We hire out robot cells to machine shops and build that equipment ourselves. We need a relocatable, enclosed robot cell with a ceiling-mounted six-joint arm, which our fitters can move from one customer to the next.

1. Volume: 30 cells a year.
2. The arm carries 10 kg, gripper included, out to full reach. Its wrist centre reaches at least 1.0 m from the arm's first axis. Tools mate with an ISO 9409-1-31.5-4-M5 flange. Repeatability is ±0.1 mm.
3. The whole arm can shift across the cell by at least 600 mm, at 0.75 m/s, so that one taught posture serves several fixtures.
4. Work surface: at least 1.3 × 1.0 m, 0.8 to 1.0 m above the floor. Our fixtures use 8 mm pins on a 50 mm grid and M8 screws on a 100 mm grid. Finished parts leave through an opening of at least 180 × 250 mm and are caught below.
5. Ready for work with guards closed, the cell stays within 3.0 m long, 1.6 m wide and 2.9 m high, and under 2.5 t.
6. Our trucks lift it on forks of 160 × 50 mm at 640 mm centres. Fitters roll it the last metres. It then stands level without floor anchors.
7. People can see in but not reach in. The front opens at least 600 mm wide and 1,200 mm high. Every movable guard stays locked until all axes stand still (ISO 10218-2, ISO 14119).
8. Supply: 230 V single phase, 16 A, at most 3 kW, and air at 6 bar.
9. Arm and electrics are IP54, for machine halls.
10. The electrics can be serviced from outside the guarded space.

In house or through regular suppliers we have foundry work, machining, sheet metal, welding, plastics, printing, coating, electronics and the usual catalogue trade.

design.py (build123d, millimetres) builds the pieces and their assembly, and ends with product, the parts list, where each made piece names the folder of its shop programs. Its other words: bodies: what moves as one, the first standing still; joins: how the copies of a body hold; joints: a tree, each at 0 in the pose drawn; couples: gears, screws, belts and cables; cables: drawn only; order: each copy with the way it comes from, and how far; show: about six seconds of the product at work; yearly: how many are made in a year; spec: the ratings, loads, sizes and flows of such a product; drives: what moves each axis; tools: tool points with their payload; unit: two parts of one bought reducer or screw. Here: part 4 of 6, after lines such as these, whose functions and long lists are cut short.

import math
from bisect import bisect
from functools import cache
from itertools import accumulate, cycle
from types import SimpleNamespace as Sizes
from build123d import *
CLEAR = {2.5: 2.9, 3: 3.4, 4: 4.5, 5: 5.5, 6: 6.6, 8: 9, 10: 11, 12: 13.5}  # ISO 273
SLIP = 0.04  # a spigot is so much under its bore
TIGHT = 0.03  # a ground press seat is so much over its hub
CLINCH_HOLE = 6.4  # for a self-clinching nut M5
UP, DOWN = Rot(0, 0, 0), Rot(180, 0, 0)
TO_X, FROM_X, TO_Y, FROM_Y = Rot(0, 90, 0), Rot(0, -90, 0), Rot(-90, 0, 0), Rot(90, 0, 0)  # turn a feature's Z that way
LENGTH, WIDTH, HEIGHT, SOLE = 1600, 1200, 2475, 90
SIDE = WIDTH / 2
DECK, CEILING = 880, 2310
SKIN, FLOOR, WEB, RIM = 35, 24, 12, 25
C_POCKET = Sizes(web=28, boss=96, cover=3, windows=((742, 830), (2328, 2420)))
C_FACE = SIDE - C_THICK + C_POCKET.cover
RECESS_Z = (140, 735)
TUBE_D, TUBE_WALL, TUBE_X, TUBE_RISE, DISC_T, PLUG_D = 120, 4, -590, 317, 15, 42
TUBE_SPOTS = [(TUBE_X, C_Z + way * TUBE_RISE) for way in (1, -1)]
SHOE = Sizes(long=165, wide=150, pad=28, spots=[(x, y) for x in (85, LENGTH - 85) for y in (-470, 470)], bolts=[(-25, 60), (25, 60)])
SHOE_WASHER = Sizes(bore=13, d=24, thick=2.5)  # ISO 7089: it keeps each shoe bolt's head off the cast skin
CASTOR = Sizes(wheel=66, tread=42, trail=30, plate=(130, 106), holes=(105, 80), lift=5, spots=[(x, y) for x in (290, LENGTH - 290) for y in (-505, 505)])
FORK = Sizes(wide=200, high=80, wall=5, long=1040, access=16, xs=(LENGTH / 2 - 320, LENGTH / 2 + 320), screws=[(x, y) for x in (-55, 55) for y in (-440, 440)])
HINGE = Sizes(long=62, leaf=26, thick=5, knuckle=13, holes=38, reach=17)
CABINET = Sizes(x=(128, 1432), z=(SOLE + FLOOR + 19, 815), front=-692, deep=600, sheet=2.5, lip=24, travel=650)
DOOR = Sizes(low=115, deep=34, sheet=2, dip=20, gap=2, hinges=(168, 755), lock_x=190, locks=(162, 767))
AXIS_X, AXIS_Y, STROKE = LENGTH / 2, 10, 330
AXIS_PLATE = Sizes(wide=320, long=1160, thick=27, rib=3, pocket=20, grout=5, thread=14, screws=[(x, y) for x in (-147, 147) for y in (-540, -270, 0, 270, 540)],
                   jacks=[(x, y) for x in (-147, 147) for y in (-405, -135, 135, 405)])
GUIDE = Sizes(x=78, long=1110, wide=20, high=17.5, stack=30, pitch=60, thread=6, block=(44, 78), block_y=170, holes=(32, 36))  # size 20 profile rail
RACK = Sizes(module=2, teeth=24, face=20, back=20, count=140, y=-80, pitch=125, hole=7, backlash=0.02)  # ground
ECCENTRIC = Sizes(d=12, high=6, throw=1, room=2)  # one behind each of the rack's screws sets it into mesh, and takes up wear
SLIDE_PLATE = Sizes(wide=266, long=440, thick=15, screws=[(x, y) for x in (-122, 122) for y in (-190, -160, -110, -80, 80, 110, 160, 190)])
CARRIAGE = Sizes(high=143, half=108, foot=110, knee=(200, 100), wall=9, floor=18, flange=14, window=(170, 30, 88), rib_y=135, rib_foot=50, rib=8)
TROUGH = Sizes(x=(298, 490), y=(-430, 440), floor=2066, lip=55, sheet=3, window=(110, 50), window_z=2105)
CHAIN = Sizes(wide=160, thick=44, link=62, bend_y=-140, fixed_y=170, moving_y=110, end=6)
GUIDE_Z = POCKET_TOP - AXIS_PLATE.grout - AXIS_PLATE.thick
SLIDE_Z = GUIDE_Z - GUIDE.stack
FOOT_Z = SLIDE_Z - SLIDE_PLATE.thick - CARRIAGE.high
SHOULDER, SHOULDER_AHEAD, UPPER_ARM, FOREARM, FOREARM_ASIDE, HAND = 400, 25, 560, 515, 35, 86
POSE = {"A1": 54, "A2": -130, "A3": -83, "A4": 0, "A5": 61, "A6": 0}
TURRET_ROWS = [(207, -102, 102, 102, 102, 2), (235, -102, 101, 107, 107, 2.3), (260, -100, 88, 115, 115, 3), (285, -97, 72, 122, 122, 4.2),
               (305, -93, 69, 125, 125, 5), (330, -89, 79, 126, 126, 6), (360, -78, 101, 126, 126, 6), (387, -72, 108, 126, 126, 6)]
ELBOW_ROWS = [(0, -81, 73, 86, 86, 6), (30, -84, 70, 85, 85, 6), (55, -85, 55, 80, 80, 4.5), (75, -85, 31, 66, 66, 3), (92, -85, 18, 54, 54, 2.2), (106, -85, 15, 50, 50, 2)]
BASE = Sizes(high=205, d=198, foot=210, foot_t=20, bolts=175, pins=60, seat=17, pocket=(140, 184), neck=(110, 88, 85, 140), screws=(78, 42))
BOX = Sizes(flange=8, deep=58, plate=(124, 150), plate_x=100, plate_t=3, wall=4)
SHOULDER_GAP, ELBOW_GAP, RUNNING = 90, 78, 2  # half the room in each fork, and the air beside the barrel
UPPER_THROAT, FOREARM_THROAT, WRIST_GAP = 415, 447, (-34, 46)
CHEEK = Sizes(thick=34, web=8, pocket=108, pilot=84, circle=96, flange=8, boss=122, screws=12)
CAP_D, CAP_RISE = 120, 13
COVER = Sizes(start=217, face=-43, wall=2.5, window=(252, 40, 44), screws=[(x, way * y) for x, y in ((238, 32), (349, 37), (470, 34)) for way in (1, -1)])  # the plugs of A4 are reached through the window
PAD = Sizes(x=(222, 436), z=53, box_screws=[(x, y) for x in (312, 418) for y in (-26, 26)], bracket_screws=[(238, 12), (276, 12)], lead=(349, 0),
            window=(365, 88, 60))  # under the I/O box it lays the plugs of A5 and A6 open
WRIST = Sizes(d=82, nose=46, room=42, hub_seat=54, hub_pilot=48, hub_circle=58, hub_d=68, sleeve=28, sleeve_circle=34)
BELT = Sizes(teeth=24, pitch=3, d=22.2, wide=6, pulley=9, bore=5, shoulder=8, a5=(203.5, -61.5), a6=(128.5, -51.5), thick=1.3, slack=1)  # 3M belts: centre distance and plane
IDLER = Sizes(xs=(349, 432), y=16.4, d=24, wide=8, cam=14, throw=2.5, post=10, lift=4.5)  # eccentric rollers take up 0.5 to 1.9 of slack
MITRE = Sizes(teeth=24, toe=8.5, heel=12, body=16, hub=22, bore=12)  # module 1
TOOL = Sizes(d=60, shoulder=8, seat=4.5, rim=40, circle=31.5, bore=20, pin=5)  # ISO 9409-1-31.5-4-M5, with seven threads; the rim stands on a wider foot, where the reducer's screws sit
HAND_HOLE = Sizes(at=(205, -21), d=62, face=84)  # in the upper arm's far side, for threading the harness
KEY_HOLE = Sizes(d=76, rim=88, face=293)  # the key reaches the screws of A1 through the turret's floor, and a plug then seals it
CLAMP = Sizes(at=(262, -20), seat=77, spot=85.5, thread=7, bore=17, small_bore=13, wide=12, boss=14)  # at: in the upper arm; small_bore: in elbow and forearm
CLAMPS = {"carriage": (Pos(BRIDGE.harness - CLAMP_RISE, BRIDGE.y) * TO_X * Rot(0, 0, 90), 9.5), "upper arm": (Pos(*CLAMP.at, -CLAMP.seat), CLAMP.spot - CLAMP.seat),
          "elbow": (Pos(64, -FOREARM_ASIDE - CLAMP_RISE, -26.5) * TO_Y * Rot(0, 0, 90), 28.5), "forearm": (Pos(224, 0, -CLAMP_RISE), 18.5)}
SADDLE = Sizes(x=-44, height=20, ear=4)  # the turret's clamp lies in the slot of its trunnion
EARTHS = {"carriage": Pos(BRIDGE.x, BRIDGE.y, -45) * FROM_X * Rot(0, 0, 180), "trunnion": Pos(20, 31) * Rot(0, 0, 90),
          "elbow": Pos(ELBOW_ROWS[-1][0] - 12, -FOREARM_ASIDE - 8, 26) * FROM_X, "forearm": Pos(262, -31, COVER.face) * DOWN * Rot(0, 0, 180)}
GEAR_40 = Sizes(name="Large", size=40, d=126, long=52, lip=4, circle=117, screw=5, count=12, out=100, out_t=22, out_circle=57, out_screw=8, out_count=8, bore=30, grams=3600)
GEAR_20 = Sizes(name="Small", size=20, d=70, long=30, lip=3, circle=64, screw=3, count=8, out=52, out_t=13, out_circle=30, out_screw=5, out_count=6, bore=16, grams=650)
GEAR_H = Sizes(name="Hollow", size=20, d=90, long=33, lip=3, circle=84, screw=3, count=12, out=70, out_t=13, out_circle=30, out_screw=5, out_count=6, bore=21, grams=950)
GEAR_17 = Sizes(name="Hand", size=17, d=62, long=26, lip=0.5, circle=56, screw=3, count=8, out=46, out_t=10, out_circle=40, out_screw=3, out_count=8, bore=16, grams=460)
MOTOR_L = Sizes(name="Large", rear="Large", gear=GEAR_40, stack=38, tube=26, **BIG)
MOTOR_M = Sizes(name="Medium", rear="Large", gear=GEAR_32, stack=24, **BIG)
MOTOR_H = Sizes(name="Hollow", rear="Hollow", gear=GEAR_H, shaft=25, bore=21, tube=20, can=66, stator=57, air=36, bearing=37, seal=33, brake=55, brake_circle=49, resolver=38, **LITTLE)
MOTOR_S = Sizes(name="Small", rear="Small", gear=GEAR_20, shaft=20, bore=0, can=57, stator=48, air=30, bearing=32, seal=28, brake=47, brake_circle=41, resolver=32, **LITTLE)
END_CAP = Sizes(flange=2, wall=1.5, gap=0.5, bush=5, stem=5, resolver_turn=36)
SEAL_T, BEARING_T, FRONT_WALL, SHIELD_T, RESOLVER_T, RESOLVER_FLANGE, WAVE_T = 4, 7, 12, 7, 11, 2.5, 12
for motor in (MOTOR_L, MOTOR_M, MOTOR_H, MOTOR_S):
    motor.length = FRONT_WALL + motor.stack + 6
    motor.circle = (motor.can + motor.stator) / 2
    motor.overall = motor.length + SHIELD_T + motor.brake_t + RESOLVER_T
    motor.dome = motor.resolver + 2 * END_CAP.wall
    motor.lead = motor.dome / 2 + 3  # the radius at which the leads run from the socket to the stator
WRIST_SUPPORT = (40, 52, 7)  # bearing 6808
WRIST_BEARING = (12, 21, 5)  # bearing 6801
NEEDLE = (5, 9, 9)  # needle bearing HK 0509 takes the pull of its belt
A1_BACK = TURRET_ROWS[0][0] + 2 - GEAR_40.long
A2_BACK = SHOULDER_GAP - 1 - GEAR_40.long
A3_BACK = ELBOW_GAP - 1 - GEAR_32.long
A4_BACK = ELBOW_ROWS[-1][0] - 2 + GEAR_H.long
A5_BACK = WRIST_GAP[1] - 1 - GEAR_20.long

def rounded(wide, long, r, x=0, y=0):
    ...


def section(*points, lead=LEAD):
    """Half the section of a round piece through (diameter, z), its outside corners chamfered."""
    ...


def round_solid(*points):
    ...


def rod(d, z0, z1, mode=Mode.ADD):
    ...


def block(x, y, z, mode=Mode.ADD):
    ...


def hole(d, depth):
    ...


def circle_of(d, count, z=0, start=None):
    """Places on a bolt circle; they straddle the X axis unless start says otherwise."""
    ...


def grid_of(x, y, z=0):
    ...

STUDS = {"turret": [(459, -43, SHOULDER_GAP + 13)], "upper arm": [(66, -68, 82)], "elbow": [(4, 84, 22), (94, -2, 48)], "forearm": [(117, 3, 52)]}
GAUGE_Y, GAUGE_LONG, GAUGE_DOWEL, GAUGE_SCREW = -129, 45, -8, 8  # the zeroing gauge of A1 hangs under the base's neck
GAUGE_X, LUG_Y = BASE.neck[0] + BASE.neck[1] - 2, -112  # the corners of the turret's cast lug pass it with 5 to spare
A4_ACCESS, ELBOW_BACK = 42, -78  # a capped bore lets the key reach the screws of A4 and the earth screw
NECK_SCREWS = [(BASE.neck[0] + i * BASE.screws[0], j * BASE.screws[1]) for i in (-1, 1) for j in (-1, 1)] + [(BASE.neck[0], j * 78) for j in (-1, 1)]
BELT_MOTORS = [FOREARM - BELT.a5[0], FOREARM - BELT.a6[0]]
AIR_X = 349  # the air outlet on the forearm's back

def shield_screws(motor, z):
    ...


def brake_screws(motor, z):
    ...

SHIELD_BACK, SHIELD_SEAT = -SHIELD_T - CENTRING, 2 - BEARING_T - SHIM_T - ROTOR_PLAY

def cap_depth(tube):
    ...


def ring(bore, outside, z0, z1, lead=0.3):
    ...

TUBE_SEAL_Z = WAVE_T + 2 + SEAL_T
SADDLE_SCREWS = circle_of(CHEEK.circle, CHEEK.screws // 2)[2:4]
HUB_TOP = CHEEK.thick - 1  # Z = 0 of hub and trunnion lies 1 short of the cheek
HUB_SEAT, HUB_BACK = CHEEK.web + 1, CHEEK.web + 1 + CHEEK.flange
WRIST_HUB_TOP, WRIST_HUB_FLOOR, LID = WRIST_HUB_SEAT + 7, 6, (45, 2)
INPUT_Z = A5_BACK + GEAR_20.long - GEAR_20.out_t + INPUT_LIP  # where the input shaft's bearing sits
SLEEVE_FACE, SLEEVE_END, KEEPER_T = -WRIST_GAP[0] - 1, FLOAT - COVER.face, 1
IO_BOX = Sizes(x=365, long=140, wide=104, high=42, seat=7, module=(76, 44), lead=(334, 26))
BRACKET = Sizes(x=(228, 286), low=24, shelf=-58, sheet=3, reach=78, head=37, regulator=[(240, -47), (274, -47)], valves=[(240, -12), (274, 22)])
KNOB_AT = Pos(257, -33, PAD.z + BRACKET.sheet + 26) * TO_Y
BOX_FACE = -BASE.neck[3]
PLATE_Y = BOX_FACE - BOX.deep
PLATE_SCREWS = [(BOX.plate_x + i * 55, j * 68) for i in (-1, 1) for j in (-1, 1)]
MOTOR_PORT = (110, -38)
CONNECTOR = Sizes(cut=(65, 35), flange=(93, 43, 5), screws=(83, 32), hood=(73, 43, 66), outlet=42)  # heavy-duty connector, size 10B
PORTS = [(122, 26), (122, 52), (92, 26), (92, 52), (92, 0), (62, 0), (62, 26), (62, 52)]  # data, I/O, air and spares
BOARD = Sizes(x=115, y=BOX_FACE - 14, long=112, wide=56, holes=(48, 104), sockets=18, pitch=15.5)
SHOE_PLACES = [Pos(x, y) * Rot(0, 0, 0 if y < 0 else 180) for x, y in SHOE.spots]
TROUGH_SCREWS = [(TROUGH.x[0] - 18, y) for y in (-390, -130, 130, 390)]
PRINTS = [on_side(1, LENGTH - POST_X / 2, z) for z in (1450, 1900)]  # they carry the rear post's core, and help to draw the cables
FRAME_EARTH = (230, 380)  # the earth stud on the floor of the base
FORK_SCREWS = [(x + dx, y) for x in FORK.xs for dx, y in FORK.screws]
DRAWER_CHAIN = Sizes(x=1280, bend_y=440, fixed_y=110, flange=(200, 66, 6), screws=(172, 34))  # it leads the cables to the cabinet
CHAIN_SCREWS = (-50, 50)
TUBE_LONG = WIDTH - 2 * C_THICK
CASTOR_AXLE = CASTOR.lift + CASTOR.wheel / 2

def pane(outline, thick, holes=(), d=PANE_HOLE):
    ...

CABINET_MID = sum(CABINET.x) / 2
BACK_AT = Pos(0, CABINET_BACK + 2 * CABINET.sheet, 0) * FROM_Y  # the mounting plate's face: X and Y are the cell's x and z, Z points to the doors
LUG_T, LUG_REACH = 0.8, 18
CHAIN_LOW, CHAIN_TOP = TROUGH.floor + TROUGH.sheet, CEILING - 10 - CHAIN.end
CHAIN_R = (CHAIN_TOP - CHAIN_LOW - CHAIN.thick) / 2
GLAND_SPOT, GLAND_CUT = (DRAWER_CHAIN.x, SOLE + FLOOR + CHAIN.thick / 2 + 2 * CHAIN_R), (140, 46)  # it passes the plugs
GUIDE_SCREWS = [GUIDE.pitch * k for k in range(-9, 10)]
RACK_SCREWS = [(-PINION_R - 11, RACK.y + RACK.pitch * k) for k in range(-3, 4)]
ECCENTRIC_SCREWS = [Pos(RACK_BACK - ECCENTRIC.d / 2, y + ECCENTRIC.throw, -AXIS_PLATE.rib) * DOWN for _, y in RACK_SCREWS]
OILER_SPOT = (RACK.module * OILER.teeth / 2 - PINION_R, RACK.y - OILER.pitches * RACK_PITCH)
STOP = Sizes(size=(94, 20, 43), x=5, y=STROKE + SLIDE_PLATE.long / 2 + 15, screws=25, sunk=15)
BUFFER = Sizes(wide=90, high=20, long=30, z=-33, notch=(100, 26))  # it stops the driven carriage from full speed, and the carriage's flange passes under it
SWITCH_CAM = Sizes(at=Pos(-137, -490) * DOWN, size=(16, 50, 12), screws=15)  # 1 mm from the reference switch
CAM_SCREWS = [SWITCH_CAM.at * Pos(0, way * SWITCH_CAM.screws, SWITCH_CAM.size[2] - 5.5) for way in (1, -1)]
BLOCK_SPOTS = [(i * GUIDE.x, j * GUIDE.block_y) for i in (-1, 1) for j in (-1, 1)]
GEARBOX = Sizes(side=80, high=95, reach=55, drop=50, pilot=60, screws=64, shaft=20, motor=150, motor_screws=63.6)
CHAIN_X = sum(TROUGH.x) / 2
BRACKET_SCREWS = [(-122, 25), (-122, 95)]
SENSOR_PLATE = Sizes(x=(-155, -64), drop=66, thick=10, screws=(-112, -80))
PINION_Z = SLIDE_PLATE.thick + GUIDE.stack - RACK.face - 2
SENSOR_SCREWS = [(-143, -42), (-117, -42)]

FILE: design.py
# Both chains are drawn at the trough's height, with the bend toward -Y: where each lies, its bend, its fixed and its moving end, and the holes in the fixed one
AXIS_RUN = Sizes(at=Pos(CHAIN_X, 0), bend=CHAIN.bend_y, ends=(CHAIN.fixed_y, AXIS_Y + CHAIN.moving_y), holes=6)
FLANGE_AT = BACK_AT * Pos(*GLAND_SPOT, -3) * DOWN
DRAWER_RUN = Sizes(at=Pos(DRAWER_CHAIN.x, 0, SOLE + FLOOR - CHAIN_LOW) * Rot(0, 0, 180), bend=-DRAWER_CHAIN.bend_y,
                   ends=(-DRAWER_CHAIN.fixed_y, -FLANGE_AT.position.Y - DRAWER_CHAIN.flange[2]), holes=CLEAR[6])


def along_chain(run, s):
    """The place s along the chain's middle from its fixed end: Y along it, Z away from the bend's centre."""
    straight, centre = run.ends[0] - run.bend, Pos(0, run.bend, (CHAIN_TOP + CHAIN_LOW) / 2)
    turn = min(max(s - straight, 0) / CHAIN_R, math.pi)
    return centre * Rot(180 - math.degrees(turn), 0, 0) * Pos(0, s - straight - turn * CHAIN_R, CHAIN_R)


def chain_length(run):
    return sum(run.ends) - 2 * run.bend + math.pi * CHAIN_R


def make_energy_chain(run):
    """Two side bands with cross bars between them. It stands in one position, and its links' pivots are left out"""
    half, thick, mid = CHAIN.wide / 2, CHAIN.thick / 2, (CHAIN_TOP + CHAIN_LOW) / 2
    links = round(chain_length(run) / CHAIN.link)
    with BuildPart() as chain:
        for way in (1, -1):
            with BuildSketch(Plane.YZ.offset(way * (half - 5))):
                with Locations((run.bend + 300, mid)):
                    SlotCenterToCenter(600, 2 * (CHAIN_R + thick))
                    SlotCenterToCenter(600, 2 * (CHAIN_R - thick), mode=Mode.SUBTRACT)
                for end, align in zip(run.ends, (Align.MAX, Align.MIN)):
                    with Locations((end, mid)):
                        Rectangle(800, 200, align=(Align.MIN, align), mode=Mode.SUBTRACT)
            extrude(amount=5, both=True)
        with Locations([along_chain(run, chain_length(run) * k / links) for k in range(1, links)]):
            for z in (thick - 6, 1 - thick):
                block((5 - half, half - 5), (-10, 10), (z, z + 5))
        with Locations(along_chain(run, 15)):
            block((5 - half, half - 5), (-15, 15), (thick - 9, thick))
            with Locations([(x, 0, thick) for x in CHAIN_SCREWS]):
                hole(run.holes, 9)
    return chain.part


def make_chain_flange():
    """The moving end of the cabinet's chain; the split frame's screws hold it to the mounting plate"""
    wide, high, t = DRAWER_CHAIN.flange
    return pane(rounded(wide, high, 5) - rounded(*GLAND_CUT, 3), t, [at.position for at in grid_of(*DRAWER_CHAIN.screws)], 6)


def make_chain_end():
    """The chain's moving end bracket"""
    return pane(rounded(CHAIN.wide, 30, 3), CHAIN.end, [(x, 0) for x in CHAIN_SCREWS], 6)


# ================================================================== fasteners
HEADS = {"ISO4762": {2.5: (4.5, 2), 3: (5.5, 2.5), 4: (7, 3), 5: (8.5, 4), 6: (10, 5), 8: (13, 6), 10: (16, 8), 12: (18, 10)},
         "ISO7380": {3: (5.7, 2), 4: (7.6, 2.5), 5: (9.5, 3), 6: (10.5, 4), 8: (14, 5)}, "TAPPING": {2.9: (5.5, 2)}, "ISO4017": {12: (20.8, 0)}}  # across, and the key


@cache
def make_screw(standard, size, length):
    across, key = HEADS[standard][size]
    high = size * {"ISO4762": 1, "ISO7380": 0.55, "TAPPING": 0.8, "ISO4017": 0.625}[standard]
    with BuildPart() as screw:
        add(round_solid((0, -length), (size * 0.8, -length), (size, size * 0.1 - length), (size, 0), (0, 0)))
        if standard == "ISO4017":
            with BuildSketch():
                RegularPolygon(across / 2, 6)
            extrude(amount=high)
        else:
            crown = [(across, high * 0.9), (across * 0.89, high)] if standard == "ISO4762" else [(across, high * 0.2), (across * 0.82, high * 0.65), (across * 0.52, high)]
            add(round_solid((0, 0), (across, 0), *crown, (0, high)))
            with BuildSketch(Plane.XY.offset(high)):
                RegularPolygon(key / 2, 6, major_radius=False)
            extrude(amount=-high * 0.55, mode=Mode.SUBTRACT)
    return screw.part


def make_nut(size, across, high):
    with BuildPart() as nut:
        with BuildSketch():
            RegularPolygon(across / 2, 6, major_radius=False)
            Circle(size / 2, mode=Mode.SUBTRACT)
        extrude(amount=high)
    return nut.part


def make_nylon_nut(size, across, hexagon, high):
    with BuildPart() as nut:
        add(make_nut(size, across, hexagon))
        add(ring(size, across * 0.94, hexagon, high, lead=0))
    return nut.part


def make_weld_stud():
    with BuildPart() as stud:
        rod(13, 0, LUG_T)  # the flange is the lug's contact face
        rod(5, LUG_T, 10)
    return stud.part


def make_clinch_nut():
    with BuildPart() as nut:
        revolve(section((5, -0.9), (CLINCH_HOLE, -0.9), (CLINCH_HOLE, 0), (8.7, 0), (8.7, 2), (5, 2), lead=0), Axis.Z)
    return nut.part


def make_earth_lug():
    with BuildPart() as lug:
        extrude(rounded(10, 17, 4.5, 0, 3.5), LUG_T)
        with Locations(Pos(0, 0, 3) * TO_Y):
            rod(6, 8, LUG_REACH)
        rod(5.3, 0, LUG_T, Mode.SUBTRACT)
    return lug.part


def make_dowel(length, d=6):
    return ring(0, d, 0, length, d / 10)


def make_diamond_pin(length, d=6, land=1):
    """Its upper half is pressed in. The lower slips into its hole, and is ground to a rhombus with a land at each end of Y: along X the hole may be 0.1 off."""
    with BuildPart() as pin:
        add(make_dowel(length, d + TIGHT))
        with BuildSketch():
            Circle(d)
            Polygon((d / 3, 0), (land / 2, d / 2), (-land / 2, d / 2), (-d / 3, 0), (-land / 2, -d / 2), (land / 2, -d / 2), align=None, mode=Mode.SUBTRACT)
        extrude(amount=length / 2, mode=Mode.SUBTRACT)
        add(ring(d - SLIP, 2 * d, 0, length / 2, lead=0), mode=Mode.SUBTRACT)
    return pin.part


def make_set_screw(size, length):
    with BuildPart() as screw:
        add(ring(0, size, -length, 0, size / 10))
        with BuildSketch():
            RegularPolygon(size / 4, 6, major_radius=False)
        extrude(amount=-size * 0.6, mode=Mode.SUBTRACT)
    return screw.part


# ================================================================== where each copy sits, and in which order it goes in
PLACES, BODIES, JOINS, STANDARD = {}, {"frame": []}, [], {}
SCREW_NAMES = {"ISO4762": "Screw", "ISO7380": "Button screw", "ISO4017": "Bolt", "TAPPING": "Tapping screw"}


def copies(name, body, *places):
    """Sets copies of a piece on a body and gives their names."""
    known = PLACES.setdefault(name, [])
    names = [f"{name}-{len(known) + k + 1}" for k in range(len(places))]
    known += places
    BODIES.setdefault(body, []).extend(names)
    return names


def heading(at, way=(0, 0, 1)):
    return [round(v, 6) for v in (at * Pos(way)).position - at.position]


def point(at, spot=(0, 0, 0)):
    return [round(v, 3) for v in (at * Pos(spot)).position]


def step(names, at, travel, way=(0, 0, 1)):
    """They come from that way, in the axes of the place at."""
    return {"put": names, "from": heading(at, way), "travel": travel}


def fit(name, body, at, travel, way=(0, 0, 1), join=None):
    """One step that brings copies to their places; join: the copy that each is joined to, and how."""
    places = at if isinstance(at, list) else [at]
    names = copies(name, body, *places)
    JOINS.extend([copy, *join] for copy in names if join)
    return step(names, places[0], travel, way)


def onward(put, *moves):
    """A step whose way out goes on round a corner."""
    return {"put": put["put"], "path": [[round(v * put["travel"], 3) for v in put["from"]], *map(list, moves)]}


def first(name, body, at):
    return {"put": copies(name, body, at)}


def unit(at, travel, way, *parts):
    """The parts of a bought unit, each (name, body, place), go in together."""
    return step([copy for name, body, place in parts for copy in copies(name, body, place)], at, travel, way)


def group(name, steps, at, travel, way=(0, 0, 1)):
    return [{"group": name, "steps": steps}, step(["@" + name], at, travel, way)]


def screws(size, length, body, places, standard="ISO4762", travel=None):
    name = f"{SCREW_NAMES[standard]} {'M' * (standard != 'TAPPING')}{size}x{length}"
    STANDARD[name] = f"{standard} {name.split()[-1]}"
    return fit(name, body, list(places), travel or length + 2)


def buttons(size, length, body, places, travel=None):
    return screws(size, length, body, places, "ISO7380", travel)


def last(name):
    return f"{name}-{len(PLACES[name])}"


def bearing(name, at, travel, way, outer, inner):
    """outer, inner: the body of that ring, and the copy that it is pressed to, if any."""
    put = unit(at, travel, way, (f"{name} outer ring", outer[0], at), (f"{name} inner ring", inner[0], at))
    JOINS.extend([copy, host, "press"] for copy, (_, host) in zip(put["put"], (outer, inner)) if host)
    return put


WORLD = Location()
FRAME, TO_FRONT = "Frame-1", (0, -1250, 0)
CARRIAGE_AT = Pos(AXIS_X, AXIS_Y, FOOT_Z)
BASE_AT = CARRIAGE_AT * Plane((0, 0, 0), (0, 0, -1), (1, 0, 0)).location
TURRET_AT = BASE_AT * Rot(POSE["A1"], 0, 0)
UPPER_AT = TURRET_AT * Pos(SHOULDER, SHOULDER_AHEAD) * Rot(0, 0, POSE["A2"] + 90)
ELBOW_AT = UPPER_AT * Pos(UPPER_ARM, 0) * Rot(0, 0, POSE["A3"])
FOREARM_AT = ELBOW_AT * Pos(0, -FOREARM_ASIDE) * Rot(POSE["A4"], 0, 0)
FORK_AT = FOREARM_AT * Pos(FOREARM, 0)
WRIST_AT = FORK_AT * Rot(0, 0, POSE["A5"])
HAND_AT = WRIST_AT * Pos(WRIST.nose, 0) * TO_X
LINKS = {"carriage": BASE_AT, "upper arm": UPPER_AT, "elbow": ELBOW_AT, "forearm": FOREARM_AT}
CHEEKS = {body: [hinge_at * side * Pos(0, 0, gap - 1) for side in (UP, DOWN)]  # each fork's hub and trunnion
          for body, hinge_at, gap in (("turret", TURRET_AT * Pos(SHOULDER, SHOULDER_AHEAD), SHOULDER_GAP), ("upper arm", UPPER_AT * Pos(UPPER_ARM, 0), ELBOW_GAP))}
EARTH_STUDS = {body: CHEEKS[body][1] * Pos(0, 0, HUB_BACK) * EARTHS["trunnion"] if body in CHEEKS else LINKS[body] * EARTHS[body] for body in ("carriage", "turret", "upper arm", "elbow", "forearm")}
MOTORS = {  # each motor, the body that carries it, and its flange, turned so that the sockets face the harness
    "A1": (MOTOR_L, "carriage", BASE_AT * Pos(A1_BACK, 0) * TO_X),
    "A2": (MOTOR_L, "upper arm", UPPER_AT * Pos(0, 0, A2_BACK) * Rot(0, 0, 90)),
    "A3": (MOTOR_M, "elbow", ELBOW_AT * Pos(0, 0, A3_BACK) * Rot(0, 0, 90)),
    "A4": (MOTOR_H, "forearm", FOREARM_AT * Pos(A4_BACK, 0) * FROM_X * Rot(0, 0, 90)),
    "A5": (MOTOR_S, "forearm", FOREARM_AT * Pos(BELT_MOTORS[0], 0, COVER.face) * DOWN * Rot(0, 0, -90)),
    "A6": (MOTOR_S, "forearm", FOREARM_AT * Pos(BELT_MOTORS[1], 0, COVER.face) * DOWN * Rot(0, 0, -90)),
}
REDUCERS = {**{axis: MOTORS[axis][2] for axis in ("A1", "A2", "A3", "A4")}, "A5": WRIST_AT * Pos(0, 0, A5_BACK), "A6": HAND_AT}
OUTPUTS = {"A1": TURRET_AT * Pos(A1_BACK, 0) * TO_X, "A2": TURRET_AT * Pos(SHOULDER, SHOULDER_AHEAD, A2_BACK), "A3": UPPER_AT * Pos(UPPER_ARM, 0, A3_BACK),
           "A4": ELBOW_AT * Pos(A4_BACK, -FOREARM_ASIDE) * FROM_X, "A5": FORK_AT * Pos(0, 0, A5_BACK), "A6": HAND_AT * Rot(0, 0, POSE["A6"])}
PARTS = {axis: {} for axis in MOTORS}  # the copies that drives and couples name


def build_motor(axis, travel):
    """A motor is built on the bench and goes into its casting whole. Its wave generator is pressed on while the shaft's tail can still be backed."""
    motor, body, at = MOTORS[axis]
    rotor, name, rear, back, tube = f"{axis} rotor", motor.name, motor.rear, (0, 0, -1), axis in ("A1", "A4")
    shield_at = at * Pos(0, 0, -motor.length)
    brake_at = shield_at * Pos(0, 0, -SHIELD_T)
    resolver_at = brake_at * Pos(0, 0, -motor.brake_t)
    cap_at, cap = resolver_at * Pos(0, 0, -RESOLVER_FLANGE), "Base end cap" if axis == "A1" else f"{rear} end cap"
    steps = [first(f"{name} motor housing", body, at)]
    housing = last(f"{name} motor housing")
    shaft_name = {"A5": "Belt motor shaft", "A6": "Short motor shaft"}.get(axis, f"{name} motor shaft")
    shaft = f"{shaft_name}-{len(PLACES.get(shaft_name, [])) + 1}"
    steps += [bearing(f"{rear} motor bearing", at * Pos(0, 0, -FRONT_WALL), motor.length, back, (body, None), (rotor, shaft)), fit(shaft_name, rotor, at, motor.length + 30, back),
              unit(at, motor.overall, back, (f"{name} stator", body, at), (f"{name} rotor", rotor, at)),
              bearing(f"{rear} motor bearing", shield_at * Pos(0, 0, 2 - BEARING_T), 50, back, (body, None), (rotor, shaft))]
    JOINS.extend([[last(f"{name} stator"), housing, "glue"], [last(f"{name} rotor"), shaft, "glue"]])
    steps += [fit(f"{rear} shaft seal", body, at, 25, join=(housing, "press")),
              fit(f"{rear} bearing shim", body, shield_at * Pos(0, 0, SHIELD_SEAT), 45, back), fit(f"{rear} end shield", body, shield_at, 45, back),
              screws(motor.screw, 14, body, [shield_at * spot for spot in shield_screws(motor, SHIELD_BACK)])]
    if motor is not MOTOR_S:
        wave = f"{'Base' if axis == 'A1' else motor.gear.name} wave generator"
        steps.append(fit(wave, rotor, at, 20, join=(shaft, "press")))
        # A seal or a cap keeps the reducer's grease out of the hollow shaft
        steps.append(fit(f"{name} tube seal", rotor, at * Pos(0, 0, TUBE_SEAL_Z), 10, join=(last(wave), "press")) if tube else fit("Shaft cap", rotor, at * Pos(0, 0, WAVE_T), 10, join=(shaft, "press")))
    steps += [unit(at, 35, back, (f"{rear} brake", body, brake_at), (f"{rear} brake disc", rotor, brake_at)),
              unit(at, 15, back, (f"{rear} resolver", body, resolver_at), (f"{rear} resolver rotor", rotor, resolver_at)), fit(cap, body, cap_at, 15, back),
              screws(motor.screw, 30 if rear == "Large" else 25, body, [cap_at * spot for spot in brake_screws(motor, -END_CAP.flange)]),
              fit("Large motor socket" if rear == "Large" else "Small motor socket", body, cap_at * Pos(motor.lead, 0, -END_CAP.flange), 20, back, (last(cap), "press"))]
    if tube:
        steps.append(fit(f"{name} tube bush", body, cap_at * Pos(0, 0, -cap_depth(tube)), 10, back, (last(cap), "press")))
    JOINS.extend([last(f"{rear} {part}"), shaft, "press"] for part in ("brake disc", "resolver rotor"))
    PARTS[axis].update(motor=[last(f"{name} stator"), last(f"{name} rotor")], shaft=shaft)
    return group(f"{axis} motor", steps, at, travel)


def fit_reducer(axis, gear, name, fixed, output, length, wave=None, tube=None):
    """wave: the body of a wave generator that comes in the unit; a motor brings its own. tube: the motor whose cable tube is pressed into the output, on the bench, where an anvil can back it."""
    at = REDUCERS[axis]
    put = unit(at, gear.long + 30, (0, 0, 1), (f"{name} reducer case", fixed, at), (f"{name if axis == 'A1' else gear.name} reducer output", output, OUTPUTS[axis]),
               *([(f"{name} wave generator", wave, at)] if wave else []))
    PARTS[axis].update(gearing=[last(f"{name} wave generator"), put["put"][1]])
    steps = [put]
    if tube:
        travel = gear.long + tube.overall + 10
        pressed = fit(f"{tube.name} cable tube", output, at * Pos(0, 0, gear.long), travel, join=(put["put"][1], "press"))
        steps = group(f"{axis} reducer", [{"put": put["put"]}, pressed], at, travel)
    return [*steps, screws(gear.screw, length, fixed, [at * spot for spot in circle_of(gear.circle, gear.count, gear.long - gear.lip - gear.screw)])]


def fit_drive(axis, output, length):
    """Motor and reducer of one of the first four axes."""
    motor, body, _ = MOTORS[axis]
    name, tube = "Base" if axis == "A1" else motor.gear.name, motor if axis in ("A1", "A4") else None
    return build_motor(axis, motor.overall + motor.gear.long + 16) + fit_reducer(axis, motor.gear, name, body, output, length, tube=tube)


def fit_support(at, body, fork):
    face = (SHOULDER_GAP if body == "upper arm" else ELBOW_GAP) - RUNNING
    host = "Upper arm-1" if body == "upper arm" else "Elbow housing-1"
    return bearing("Support bearing", at * Pos(0, 0, -face), 15, (0, 0, -1), (body, host), (fork, None))


def earth_stud(body, at, length):
    return [fit("Lock washer", body, at, 5), fit("Earth lug", body, at * Pos(0, 0, LUG_T), 5), buttons(5, length, body, [at * Pos(0, 0, 2 * LUG_T)])]


def fit_clamp(body, length, *way_out):
    """way_out: the moves that take it out of its link, in the link's axes."""
    at, (foot, grip) = LINKS[body], CLAMPS[body]
    name = "Small harness clamp" if body in ("elbow", "forearm") else "Harness clamp"
    return [{"put": copies(name, body, at * foot), "path": [heading(at, move) for move in way_out]}, buttons(5, length, body, [at * foot * Pos(0, 0, -grip) * DOWN])]


def close_fork(body):
    """Hub and trunnion go into a fork's cheeks from outside."""
    hub, trunnion = CHEEKS[body]
    spots = [spot for k, spot in enumerate(circle_of(CHEEK.circle, CHEEK.screws // 2, HUB_BACK)) if body != "turret" or k not in (2, 3)]
    return [fit("Drive hub", body, hub, 45), screws(8, 30, body, [hub * spot for spot in circle_of(GEAR_40.out_circle, GEAR_40.out_count, HUB_BACK)]),
            screws(5, 16, body, [hub * spot for spot in circle_of(CHEEK.circle, CHEEK.screws, HUB_BACK)]),
            fit("Trunnion", body, trunnion, 50), screws(5, 16, body, [trunnion * spot for spot in spots])]


def close_arm():
    """The harness has been drawn through the open arm and plugged; now it is clamped and earthed, and the covers go on."""
    at, pad, trunnion = FOREARM_AT, FOREARM_AT * Pos(IO_BOX.x, 0, PAD.z), CHEEKS["turret"][1]
    box = [first("IO box", "forearm", pad), fit("IO module", "forearm", pad, 45, (0, 0, -1), ("IO box-1", "glue"))]
    steps = [fit("Harness saddle", "turret", trunnion, 30), screws(5, 20, "turret", [trunnion * Pos(0, 0, HUB_BACK + SADDLE.ear) * spot for spot in SADDLE_SCREWS]),
             *(put for body in ("carriage", "turret", "upper arm", "forearm") for put in earth_stud(body, EARTH_STUDS[body], 10))]
    for body, cheeks in CHEEKS.items():
        for cap in (side * Pos(0, 0, HUB_TOP + 2) for side in cheeks):
            steps += [fit("Joint cap", body, cap, 10), screws(5, 20, body, [cap * Pos(0, 0, CAP_RISE - 3)])]
    return steps + [fit("Hand hole cap", "upper arm", UPPER_AT * Pos(*HAND_HOLE.at, -HAND_HOLE.face) * DOWN, 12, join=("Upper arm-1", "press")),
                    fit("Belt cover", "forearm", at, 30, (0, 0, -1)), screws(3, 12, "forearm", [at * Pos(x, y, COVER.face - 6) * DOWN for x, y in COVER.screws]),
                    *group("io box", box, pad, 15), screws(4, 14, "forearm", [at * Pos(x, y, PAD.z + IO_BOX.seat) for x, y in PAD.box_screws])]


def fit_studs(name, at):
    return buttons(5, 6, name, [at * Pos(spot) for spot in STUDS[name]])

def build_wrist():
    along, across = WRIST_AT * TO_X, WRIST_AT * DOWN * Rot(0, 0, 180 / MITRE.teeth)
    spindle = [first("Hand shaft", "A6 input", along),
               bearing("Wrist bearing", along * Pos(0, 0, MITRE.hub), 20, (0, 0, -1), ("wrist", None), ("A6 input", "Hand shaft-1")),
               bearing("Wrist bearing", along * Pos(0, 0, WRIST.nose - 2 - WRIST_BEARING[2]), 25, (0, 0, 1), ("wrist", None), ("A6 input", "Hand shaft-1"))]
    tool = OUTPUTS["A6"] * Pos(0, 0, GEAR_17.long)
    steps = [first("Wrist housing", "wrist", WRIST_AT),
             {"put": copies("Mitre gear", "A6 input", along), "path": [heading(WRIST_AT, (-4, 0, 0)), heading(WRIST_AT, (0, 0, 65))]},
             *group("hand spindle", spindle, along, 45), *fit_reducer("A6", GEAR_17, "Hand", "wrist", "flange", 30, "A6 input"),
             fit("Tool flange", "flange", tool, 8), screws(3, 10, "flange", [tool * spot for spot in circle_of(GEAR_17.out_circle, GEAR_17.out_count, TOOL.seat)]),
             *fit_reducer("A5", GEAR_20, "Wrist", "wrist", "forearm", 30, "A5 input"),
             bearing("Input bearing", WRIST_AT * Pos(0, 0, INPUT_Z), 15, (0, 0, 1), ("forearm", None), ("A5 input", None))]
    JOINS.extend([["Mitre gear-1", "Hand shaft-1", "glue"], ["Hand wave generator-1", "Hand shaft-1", "glue"], ["Input bearing inner ring-1", "Wrist shaft-1", "glue"]])
    sleeve = WRIST_AT * DOWN
    spindle = [first("Cross shaft", "A6 cross", across),
               fit("Needle bearing", "A6 cross", across * Pos(0, 0, -BELT.a6[1] + BELT.pulley / 2 - NEEDLE[2]), 12, join=("Cross shaft-1", "press")),
               bearing("Wrist bearing", across * Pos(0, 0, MITRE.hub), 20, (0, 0, -1), ("wrist", None), ("A6 cross", "Cross shaft-1")),
               bearing("Wrist bearing", across * Pos(0, 0, SLEEVE_END - WRIST_BEARING[2]), 20, (0, 0, 1), ("wrist", None), ("A6 cross", "Cross shaft-1"))]
    JOINS.append([last("Wrist bearing outer ring"), "Wrist sleeve-1", "press"])
    cartridge = [first("Wrist sleeve", "wrist", sleeve), *group("cross spindle", spindle, sleeve, 40), fit("Mitre gear", "A6 cross", across, 18, (0, 0, -1), ("Cross shaft-1", "glue"))]
    hub = FORK_AT * Pos(0, 0, WRIST_GAP[1] - 1)
    return [*group("wrist", steps, FORK_AT, 110, (1, 0, 0)),
            fit("Wrist hub", "forearm", hub, 22), screws(5, 16, "forearm", [hub * spot for spot in circle_of(GEAR_20.out_circle, GEAR_20.out_count, WRIST_HUB_FLOOR)]),
            screws(3, 10, "forearm", [hub * spot for spot in circle_of(WRIST.hub_circle, 12, WRIST_HUB_TOP - 3.5)]),
            fit("Hub lid", "forearm", hub * Pos(0, 0, WRIST_HUB_TOP - LID[1]), 5, join=("Wrist hub-1", "glue")),
            fit("Wrist shaft", "A5 input", WRIST_AT, 95, (0, 0, -1), ("Wrist wave generator-1", "glue")), *group("cross cartridge", cartridge, sleeve, 60),
            bearing("Fork bearing", sleeve * Pos(0, 0, -COVER.face - WRIST_SUPPORT[2]), 22, (0, 0, 1), ("forearm", "Forearm-1"), ("wrist", None)),
            fit("Bearing keeper", "wrist", sleeve * Pos(0, 0, SLEEVE_END), 15), buttons(3, 16, "wrist", [sleeve * spot for spot in circle_of(WRIST.sleeve_circle, 4, SLEEVE_END + KEEPER_T)])]


def build_forearm():
    at, body = FOREARM_AT, "forearm"
    steps = [first("Forearm", body, at), *fit_drive("A4", "elbow", 40), *fit_clamp(body, 25, (0, 0, 2), (28, 0, 0), (0, 0, -70))]
    for axis in ("A5", "A6"):
        steps += [*build_motor(axis, MOTOR_S.overall + 5), screws(3, 12, body, [MOTORS[axis][2] * spot for spot in circle_of(GEAR_20.circle, GEAR_20.count)[::2]])]
    steps += build_wrist()
    for axis, (centres, plane), name, driven, shaft, turn in (("A6", BELT.a6, "Cross pulley", "A6 cross", "Cross shaft-1", DOWN * Rot(0, 0, 180 / MITRE.teeth)), ("A5", BELT.a5, "Wrist pulley", "A5 input", "Wrist shaft-1", UP)):
        pulleys = [fit("Pulley", f"{axis} rotor", MOTORS[axis][2] * Pos(0, 0, COVER.face - plane), 22, join=(PARTS[axis]["shaft"], "glue")),
                   step(copies(name, driven, WRIST_AT * Pos(0, 0, plane) * turn), at, 22, (0, 0, -1))]
        JOINS.append([pulleys[1]["put"][0], shaft, "glue"])
        PARTS[axis].update(pulleys=[put["put"][0] for put in pulleys])
        foot = at * Pos(IDLER.xs[axis == "A6"], IDLER.y, COVER.face) * DOWN
        hub = foot * Pos(0, 0, BELT.a6[1] - plane)
        steps += [*pulleys, *([fit("Tensioner spacer", body, foot, 25)] if axis == "A5" else []),
                  unit(foot, 25, (0, 0, 1), ("Tensioner hub", body, hub), ("Tensioner roller", body, hub * Pos(IDLER.throw, 0))),  # the roller runs on a ball bearing and has no joint here
                  screws(4, 30 if axis == "A5" else 16, body, [hub * Pos(0, 0, IDLER.lift + IDLER.wide - 4)]),
                  {"put": copies(f"{axis} belt", body, FORK_AT * Pos(0, 0, plane)), "in_place": "wound"}]  # the endless belt is slipped on slack, then tensioned
    shelf = BRACKET.shelf - BRACKET.sheet
    return steps + [
        fit("Valve bracket", body, at, 85), buttons(4, 10, body, [at * Pos(x, y, PAD.z + BRACKET.sheet) for x, y in PAD.bracket_screws]),
        fit("Valve block", body, at, 15, (0, -1, 0)), screws(3, 18, body, [at * Pos(x, shelf - 14, z) * FROM_Y for x, z in BRACKET.valves]),
        unit(at, 15, (0, 0, 1), ("Regulator", body, at), ("Regulator knob", body, at * KNOB_AT)), screws(3, 40, body, [at * Pos(x, y, PAD.z + BRACKET.sheet + BRACKET.head) for x, y in BRACKET.regulator]),
        fit("Air fitting", body, at * Pos(AIR_X, -48, 0) * FROM_Y, 10, join=("Forearm-1", "press")), fit_studs("forearm", at)]


def build_arm():
    nose = ELBOW_AT * Pos(ELBOW_ROWS[-1][0], -FOREARM_ASIDE) * TO_X
    elbow = [first("Elbow housing", "elbow", ELBOW_AT), *group("forearm", build_forearm(), nose, 10),
             screws(5, 20, "elbow", [nose * spot * DOWN for spot in circle_of(GEAR_H.out_circle, GEAR_H.out_count, -12)], travel=200),
             *(onward(put, *(heading(ELBOW_AT, move) for move in ((-10, 0, 0), (0, 0, -26), (-70, 43, 0), (0, 0, 150)))) for put in earth_stud("elbow", EARTH_STUDS["elbow"], 10)),
             fit("Bore cap", "elbow", ELBOW_AT * Pos(ELBOW_BACK, -FOREARM_ASIDE) * FROM_X, 10, join=("Elbow housing-1", "press")),
             *fit_clamp("elbow", 35, (0, 3, 0), (-64, 32, 0), (0, 0, 150)), *fit_drive("A3", "upper arm", 50), fit_support(ELBOW_AT, "elbow", "upper arm"), fit_studs("elbow", ELBOW_AT)]
    hinge = UPPER_AT * Pos(UPPER_ARM, 0)
    upper = [first("Upper arm", "upper arm", UPPER_AT), *fit_drive("A2", "turret", 60), fit_support(UPPER_AT, "upper arm", "turret"), fit_studs("upper arm", UPPER_AT),
             *fit_clamp("upper arm", 14, (0, 0, 5), (HAND_HOLE.at[0] - CLAMP.at[0], 0, 0), (0, 0, -60)), *group("elbow", elbow, hinge, 180, (1, 0, 0)), *close_fork("upper arm")]
    sole, gauge = TURRET_AT * Pos(TURRET_ROWS[0][0] + 14, 0) * TO_X, BASE_AT * Pos(GAUGE_X, GAUGE_Y) * TO_X
    plate = BASE_AT * Pos(0, PLATE_Y) * FROM_Y
    face, board = plate * Pos(0, 0, BOX.plate_t), BASE_AT * Pos(BOARD.x, BOARD.y) * TO_Y * Rot(0, 0, 90)
    panel = [first("Connector plate", "carriage", plate), fit("Motor connector", "carriage", face * Pos(MOTOR_PORT), 20),
             screws(4, 8, "carriage", [face * Pos(MOTOR_PORT) * spot for spot in grid_of(*CONNECTOR.screws, CONNECTOR.flange[2])]),
             fit("Port", "carriage", [face * Pos(spot) for spot in PORTS], 16), fit("Port nut", "carriage", [plate * Pos(spot) * DOWN for spot in PORTS], 14)]
    box = [first("Connector box", "carriage", BASE_AT), fit("Resolver board", "carriage", board, 20),
           screws(2.9, 9.5, "carriage", [board * spot for spot in grid_of(*BOARD.holes[::-1], 1.6)], "TAPPING")]
    return [first("Base", "carriage", BASE_AT), *fit_drive("A1", "turret", 60), *fit_clamp("carriage", 16, (1, 0, 0), (0, 22, 0), (-70, 0, 0)),
            fit("Gauge dowel", "carriage", gauge * Pos(GAUGE_DOWEL, 0, -6), 8, join=("Base-1", "press")),
            fit("Gauge holder", "carriage", gauge, 8), screws(GAUGE_SCREW, 60, "carriage", [gauge * Pos(0, 0, GAUGE_LONG)]),
            fit("Turret", "turret", TURRET_AT, 10, (1, 0, 0)), screws(8, 25, "turret", [sole * spot for spot in circle_of(GEAR_40.out_circle, GEAR_40.out_count)], travel=290),
            fit("Turret plug", "turret", TURRET_AT * Pos(KEY_HOLE.face, 0) * TO_X, 15, join=("Turret-1", "press")),
            fit_studs("turret", TURRET_AT), *group("upper arm", upper, UPPER_AT, 200, (1, 0, 0)), *close_fork("turret"), *close_arm(),
            *group("connector box", box, BASE_AT, 10, (0, -1, 0)), screws(5, 16, "carriage", [BASE_AT * Pos(x, BOX_FACE - BOX.flange, z) * FROM_Y for x, z in NECK_SCREWS]),
            *group("connector panel", panel, plate, 20), screws(2.9, 9.5, "carriage", [face * Pos(spot) for spot in PLATE_SCREWS], "TAPPING")]


GEARBOX_AT = Pos(AXIS_X, AXIS_Y + RACK.y, SLIDE_Z - SLIDE_PLATE.thick)
AXIS_MOTOR_AT = GEARBOX_AT * Pos(0, GEARBOX.reach, -GEARBOX.drop) * FROM_Y
OILER_AT = Pos(AXIS_X, AXIS_Y, SLIDE_Z - SLIDE_PLATE.thick) * Pos(OILER_SPOT)


def build_axis():
    plate, slide, down = Pos(AXIS_X, 0, GUIDE_Z), Pos(AXIS_X, AXIS_Y, SLIDE_Z - SLIDE_PLATE.thick), (0, 0, -1)
    top, chain_end = slide * Pos(0, 0, SLIDE_PLATE.thick), Pos(CHAIN_X, AXIS_RUN.ends[1] - 15, CHAIN_TOP)
    covered = lambda y: abs(abs(y - AXIS_Y) - GUIDE.block_y) < GUIDE.block[1] / 2 + 6
    sensor = top * Pos(0, -SLIDE_PLATE.long / 2) * FROM_Y
    gearmotor = [first("Slide plate", "carriage", slide),
                 unit(WORLD, 60, down, ("Gearbox case", "carriage", GEARBOX_AT), ("Gearbox output", "pinion", GEARBOX_AT), ("Gearbox input", "A7 rotor", AXIS_MOTOR_AT)),
                 screws(6, 18, "carriage", [GEARBOX_AT * spot for spot in grid_of(GEARBOX.screws, GEARBOX.screws, SLIDE_PLATE.thick - 7)]),
                 unit(AXIS_MOTOR_AT, 30, down, ("Axis motor", "carriage", AXIS_MOTOR_AT), ("Axis motor shaft", "A7 rotor", AXIS_MOTOR_AT)),
                 screws(5, 18, "carriage", [AXIS_MOTOR_AT * spot * DOWN for spot in grid_of(GEARBOX.motor_screws, GEARBOX.motor_screws, -9)]),
                 fit("Pinion", "pinion", GEARBOX_AT * Pos(0, 0, PINION_Z), 25, join=("Gearbox output-1", "press")),
                 unit(OILER_AT, 20, (0, 0, 1), ("Felt axle", "carriage", OILER_AT), ("Felt pinion", "oiler", OILER_AT)),
                 fit("Chain bracket", "carriage", top, 5), buttons(6, 16, "carriage", [top * Pos(x, y, 3) for x, y in BRACKET_SCREWS])]
    JOINS.append(["Gearbox input-1", "Axis motor shaft-1", "press"])  # the shaft slides in, and the gearbox's own clamping hub grips it
    steps = [first("Axis plate", "frame", plate), fit("Jack screw", "frame", [plate * Pos(x, y, AXIS_PLATE.thick + AXIS_PLATE.grout - 30) * DOWN for x, y in AXIS_PLATE.jacks], 32),
             fit("Rack", "frame", plate, 5, down), screws(6, 22, "frame", [plate * Pos(x, y, 7 - RACK.face) * DOWN for x, y in RACK_SCREWS]),
             fit("Eccentric", "frame", [plate * at for at in ECCENTRIC_SCREWS], 5), screws(5, 16, "frame", [plate * at * Pos(0, 0, ECCENTRIC.high) for at in ECCENTRIC_SCREWS]),
             fit("Grout seal", "frame", plate * Pos(0, 0, AXIS_PLATE.thick), 20, join=("Axis plate-1", "glue")),
             fit("Switch cam", "frame", plate * SWITCH_CAM.at, 5), screws(5, 16, "frame", [plate * at for at in CAM_SCREWS])]
    for way in (-1, 1):
        rail = plate * Pos(way * GUIDE.x, 0)
        steps += [unit(WORLD, 5, down, ("Guide rail", "frame", rail), *(("Guide block", "carriage", rail * Pos(0, AXIS_Y + j * GUIDE.block_y)) for j in (-1, 1))),
                  *(screws(5, 20, "frame", [rail * Pos(0, y, 8.5 - GUIDE.high) * DOWN for y in GUIDE_SCREWS if covered(y) == later]) for later in (False, True))]
        steps[-1]["aside"] = {copy: [0, 2 * GUIDE.pitch, 0] for copy in steps[-3]["put"][1:]}
        stop = plate * Pos(STOP.x, way * STOP.y) * DOWN
        steps += [fit("End stop", "frame", stop, 5), screws(8, 40, "frame", [stop * Pos(i * STOP.screws, 0, STOP.size[2] - STOP.sunk) for i in (1, -1)]),
                  fit("Stop buffer", "frame", plate * Pos(STOP.x, way * (STOP.y - STOP.size[1] / 2), BUFFER.z) * (FROM_Y if way > 0 else TO_Y), 5, join=(last("End stop"), "glue"))]
    return steps + [
        *group("gearmotor", gearmotor, WORLD, 40, down), screws(5, 14, "carriage", [slide * Pos(x, y, 6) * spot * DOWN for x, y in BLOCK_SPOTS for spot in grid_of(*GUIDE.holes)]),
        fit("Carriage", "carriage", CARRIAGE_AT, 110, down), screws(8, 25, "carriage", [slide * Pos(x, y, -CARRIAGE.flange) * DOWN for x, y in SLIDE_PLATE.screws]),
        fit("Sensor plate", "carriage", sensor, 5), screws(6, 20, "carriage", [sensor * Pos(x, -SLIDE_PLATE.thick / 2, SENSOR_PLATE.thick) for x in SENSOR_PLATE.screws]),
        fit("Reference switch", "carriage", sensor * Pos(0, 0, SENSOR_PLATE.thick), 5), screws(4, 25, "carriage", [sensor * Pos(x, y, SENSOR_PLATE.thick + 16) for x, y in SENSOR_SCREWS]),
        unit(WORLD, 10, down, ("Energy chain", "frame", AXIS_RUN.at), ("Chain end", "carriage", chain_end)), buttons(6, 10, "carriage", [chain_end * Pos(x, 0, CHAIN.end + 3) for x in CHAIN_SCREWS])]


def stand_frame():
    steps, down = [first("Frame", "frame", WORLD)], (0, 0, -1)
    for at in SHOE_PLACES:
        sill = RECESS_Z[0] if at.position.X > LENGTH / 2 else SOLE + FLOOR
        seats, way_out = [at * Pos(x, y, sill) for x, y in SHOE.bolts], ((300, 0, 0), (0, -1200, 0))
        steps += [unit(WORLD, 5, down, ("Wedge shoe", "frame", at), ("Shoe pad", "frame", at)), onward(fit("Washer M12", "frame", seats, 40), *way_out),
                  onward(screws(12, 70 if sill == RECESS_Z[0] else 45, "frame", [spot * Pos(0, 0, SHOE_WASHER.thick) for spot in seats], "ISO4017"), *way_out)]
    for x, y in CASTOR.spots:
        at = Pos(x, y) * Rot(0, 0, -20 if y < 0 else 160)
        steps += [unit(WORLD, 5, down, ("Castor plate", "frame", Pos(x, y)), ("Castor fork", "frame", at), ("Castor wheel", "frame", at * Pos(0, -CASTOR.trail, CASTOR_AXLE) * TO_X)),
                  buttons(8, 20, "frame", [Pos(x, y, SOLE - 5) * spot * DOWN for spot in grid_of(*CASTOR.holes)])]
    steps += [fit("Fork pocket", "frame", [Pos(x, 0, SOLE - FORK.high / 2) for x in FORK.xs], 5, down),
              buttons(8, 20, "frame", [Pos(x, y, SOLE - FORK.wall) * DOWN for x, y in FORK_SCREWS], FORK.high + 20),
              *earth_stud("frame", Pos(*FRAME_EARTH, SOLE + FLOOR), 12)]
    steps += [fit("C-frame cover", "frame", Pos(0, y) * FROM_Y, 10, (0, 0, way), (FRAME, "glue")) for y, way in ((C_POCKET.cover - C_FACE, -1), (C_FACE, 1))]
    for k, (x, z) in enumerate(TUBE_SPOTS):
        ends = [Pos(x, 0, z) * turn for turn in (FROM_Y, TO_Y)]
        tube = [first("Cross tube", "frame", ends[0])] + [fit("Tube disc", "frame", end * Pos(0, 0, TUBE_LONG / 2 - DISC_T), 20, join=(f"Cross tube-{k + 1}", "weld")) for end in ends]
        steps += group(f"tube {k + 1}", tube, WORLD, 320, (-1, 0, 0))
        for end in ends:
            steps += [screws(12, 50, "frame", [end * Pos(0, 0, TUBE_LONG / 2 + SKIN)]), fit("Frame plug", "frame", end * Pos(0, 0, SIDE), 12, join=(FRAME, "press"))]
    return steps + [fit("Frame plug", "frame", PRINTS, 12, join=(FRAME, "press"))]


def hang_arm():
    down = (0, 0, -1)
    # The round pin locates the arm's foot; the diamond pin's lands lie across the line between the two, so it only stops the turning
    pins = [CARRIAGE_AT * Pos(way * BASE.pins, way * BASE.bolts / 2, -8) for way in (1, -1)]
    across = Rot(0, 0, math.degrees(math.atan2(BASE.bolts / 2, BASE.pins)))
    JOINS.append(["Axis grout-1", FRAME, "glue"])
    return [*group("seventh axis", build_axis(), WORLD, 40, down), onward(screws(8, 50, "frame", [Pos(AXIS_X + x, y, GUIDE_Z) * DOWN for x, y in AXIS_PLATE.screws], travel=260), TO_FRONT),
            {"put": copies("Axis grout", "frame", Pos(AXIS_X, 0, GUIDE_Z + AXIS_PLATE.thick)), "in_place": "poured"},
            fit("Dowel", "carriage", pins[0], 10, down, ("Carriage-1", "press")), fit("Diamond pin", "carriage", pins[1] * across, 10, down, ("Carriage-1", "press")),
            *group("arm", build_arm(), WORLD, 30, down),
            *(onward(screws(10, 35, "carriage", [CARRIAGE_AT * Pos(i * BASE.bolts / 2, j * BASE.bolts / 2, -BASE.seat) * DOWN for j in (-1, 1)]), (i * 100, 0, 0), TO_FRONT) for i in (-1, 1)),
            fit("Trough", "frame", WORLD, 260, down), buttons(6, 16, "frame", [Pos(x, y, CEILING - TROUGH.sheet) * DOWN for x, y in TROUGH_SCREWS]),
            screws(6, 12, "frame", [Pos(CHAIN_X + x, CHAIN.fixed_y - 15, TROUGH.floor) * DOWN for x in CHAIN_SCREWS])]


DOOR_FACE = CABINET.front - 1 - DOOR.deep
DOORS = {"right door": 1, "left door": -1}
CABINET_HINGES = {name: Pos(CABINET.x[way > 0], CABINET.front - 0.5) * Plane((0, 0, 0), (0, way, 0), (way, 0, 0)).location for name, way in DOORS.items()}
LOCKS = {f"{side} {name.split()[0]} lock": (name, Pos(CABINET_MID + way * DOOR.lock_x, DOOR_FACE, z) * FROM_Y * Rot(0, 0, turn))
         for name, way in DOORS.items() for side, z, turn in zip(("lower", "upper"), DOOR.locks, (180, 0))}


# Each door has an earth stud of its own
DOOR_EARTHS = {name: Pos(CABINET_MID + way * 560, DOOR_FACE + DOOR.sheet, 300) * TO_Y for name, way in DOORS.items()}


def welded_stud(body, host):
    at = DOOR_EARTHS[body]
    return [fit("Weld stud", body, at, 12, join=(host, "weld")), *(fit(name, body, at * Pos(0, 0, k * LUG_T), 12) for k, name in enumerate(("Lock washer", "Earth lug", "Nut M5"), 1))]


def hinge_screws(leaf):
    return [leaf * Pos(HINGE.reach, way * HINGE.holes / 2, HINGE.thick) for way in (1, -1)]
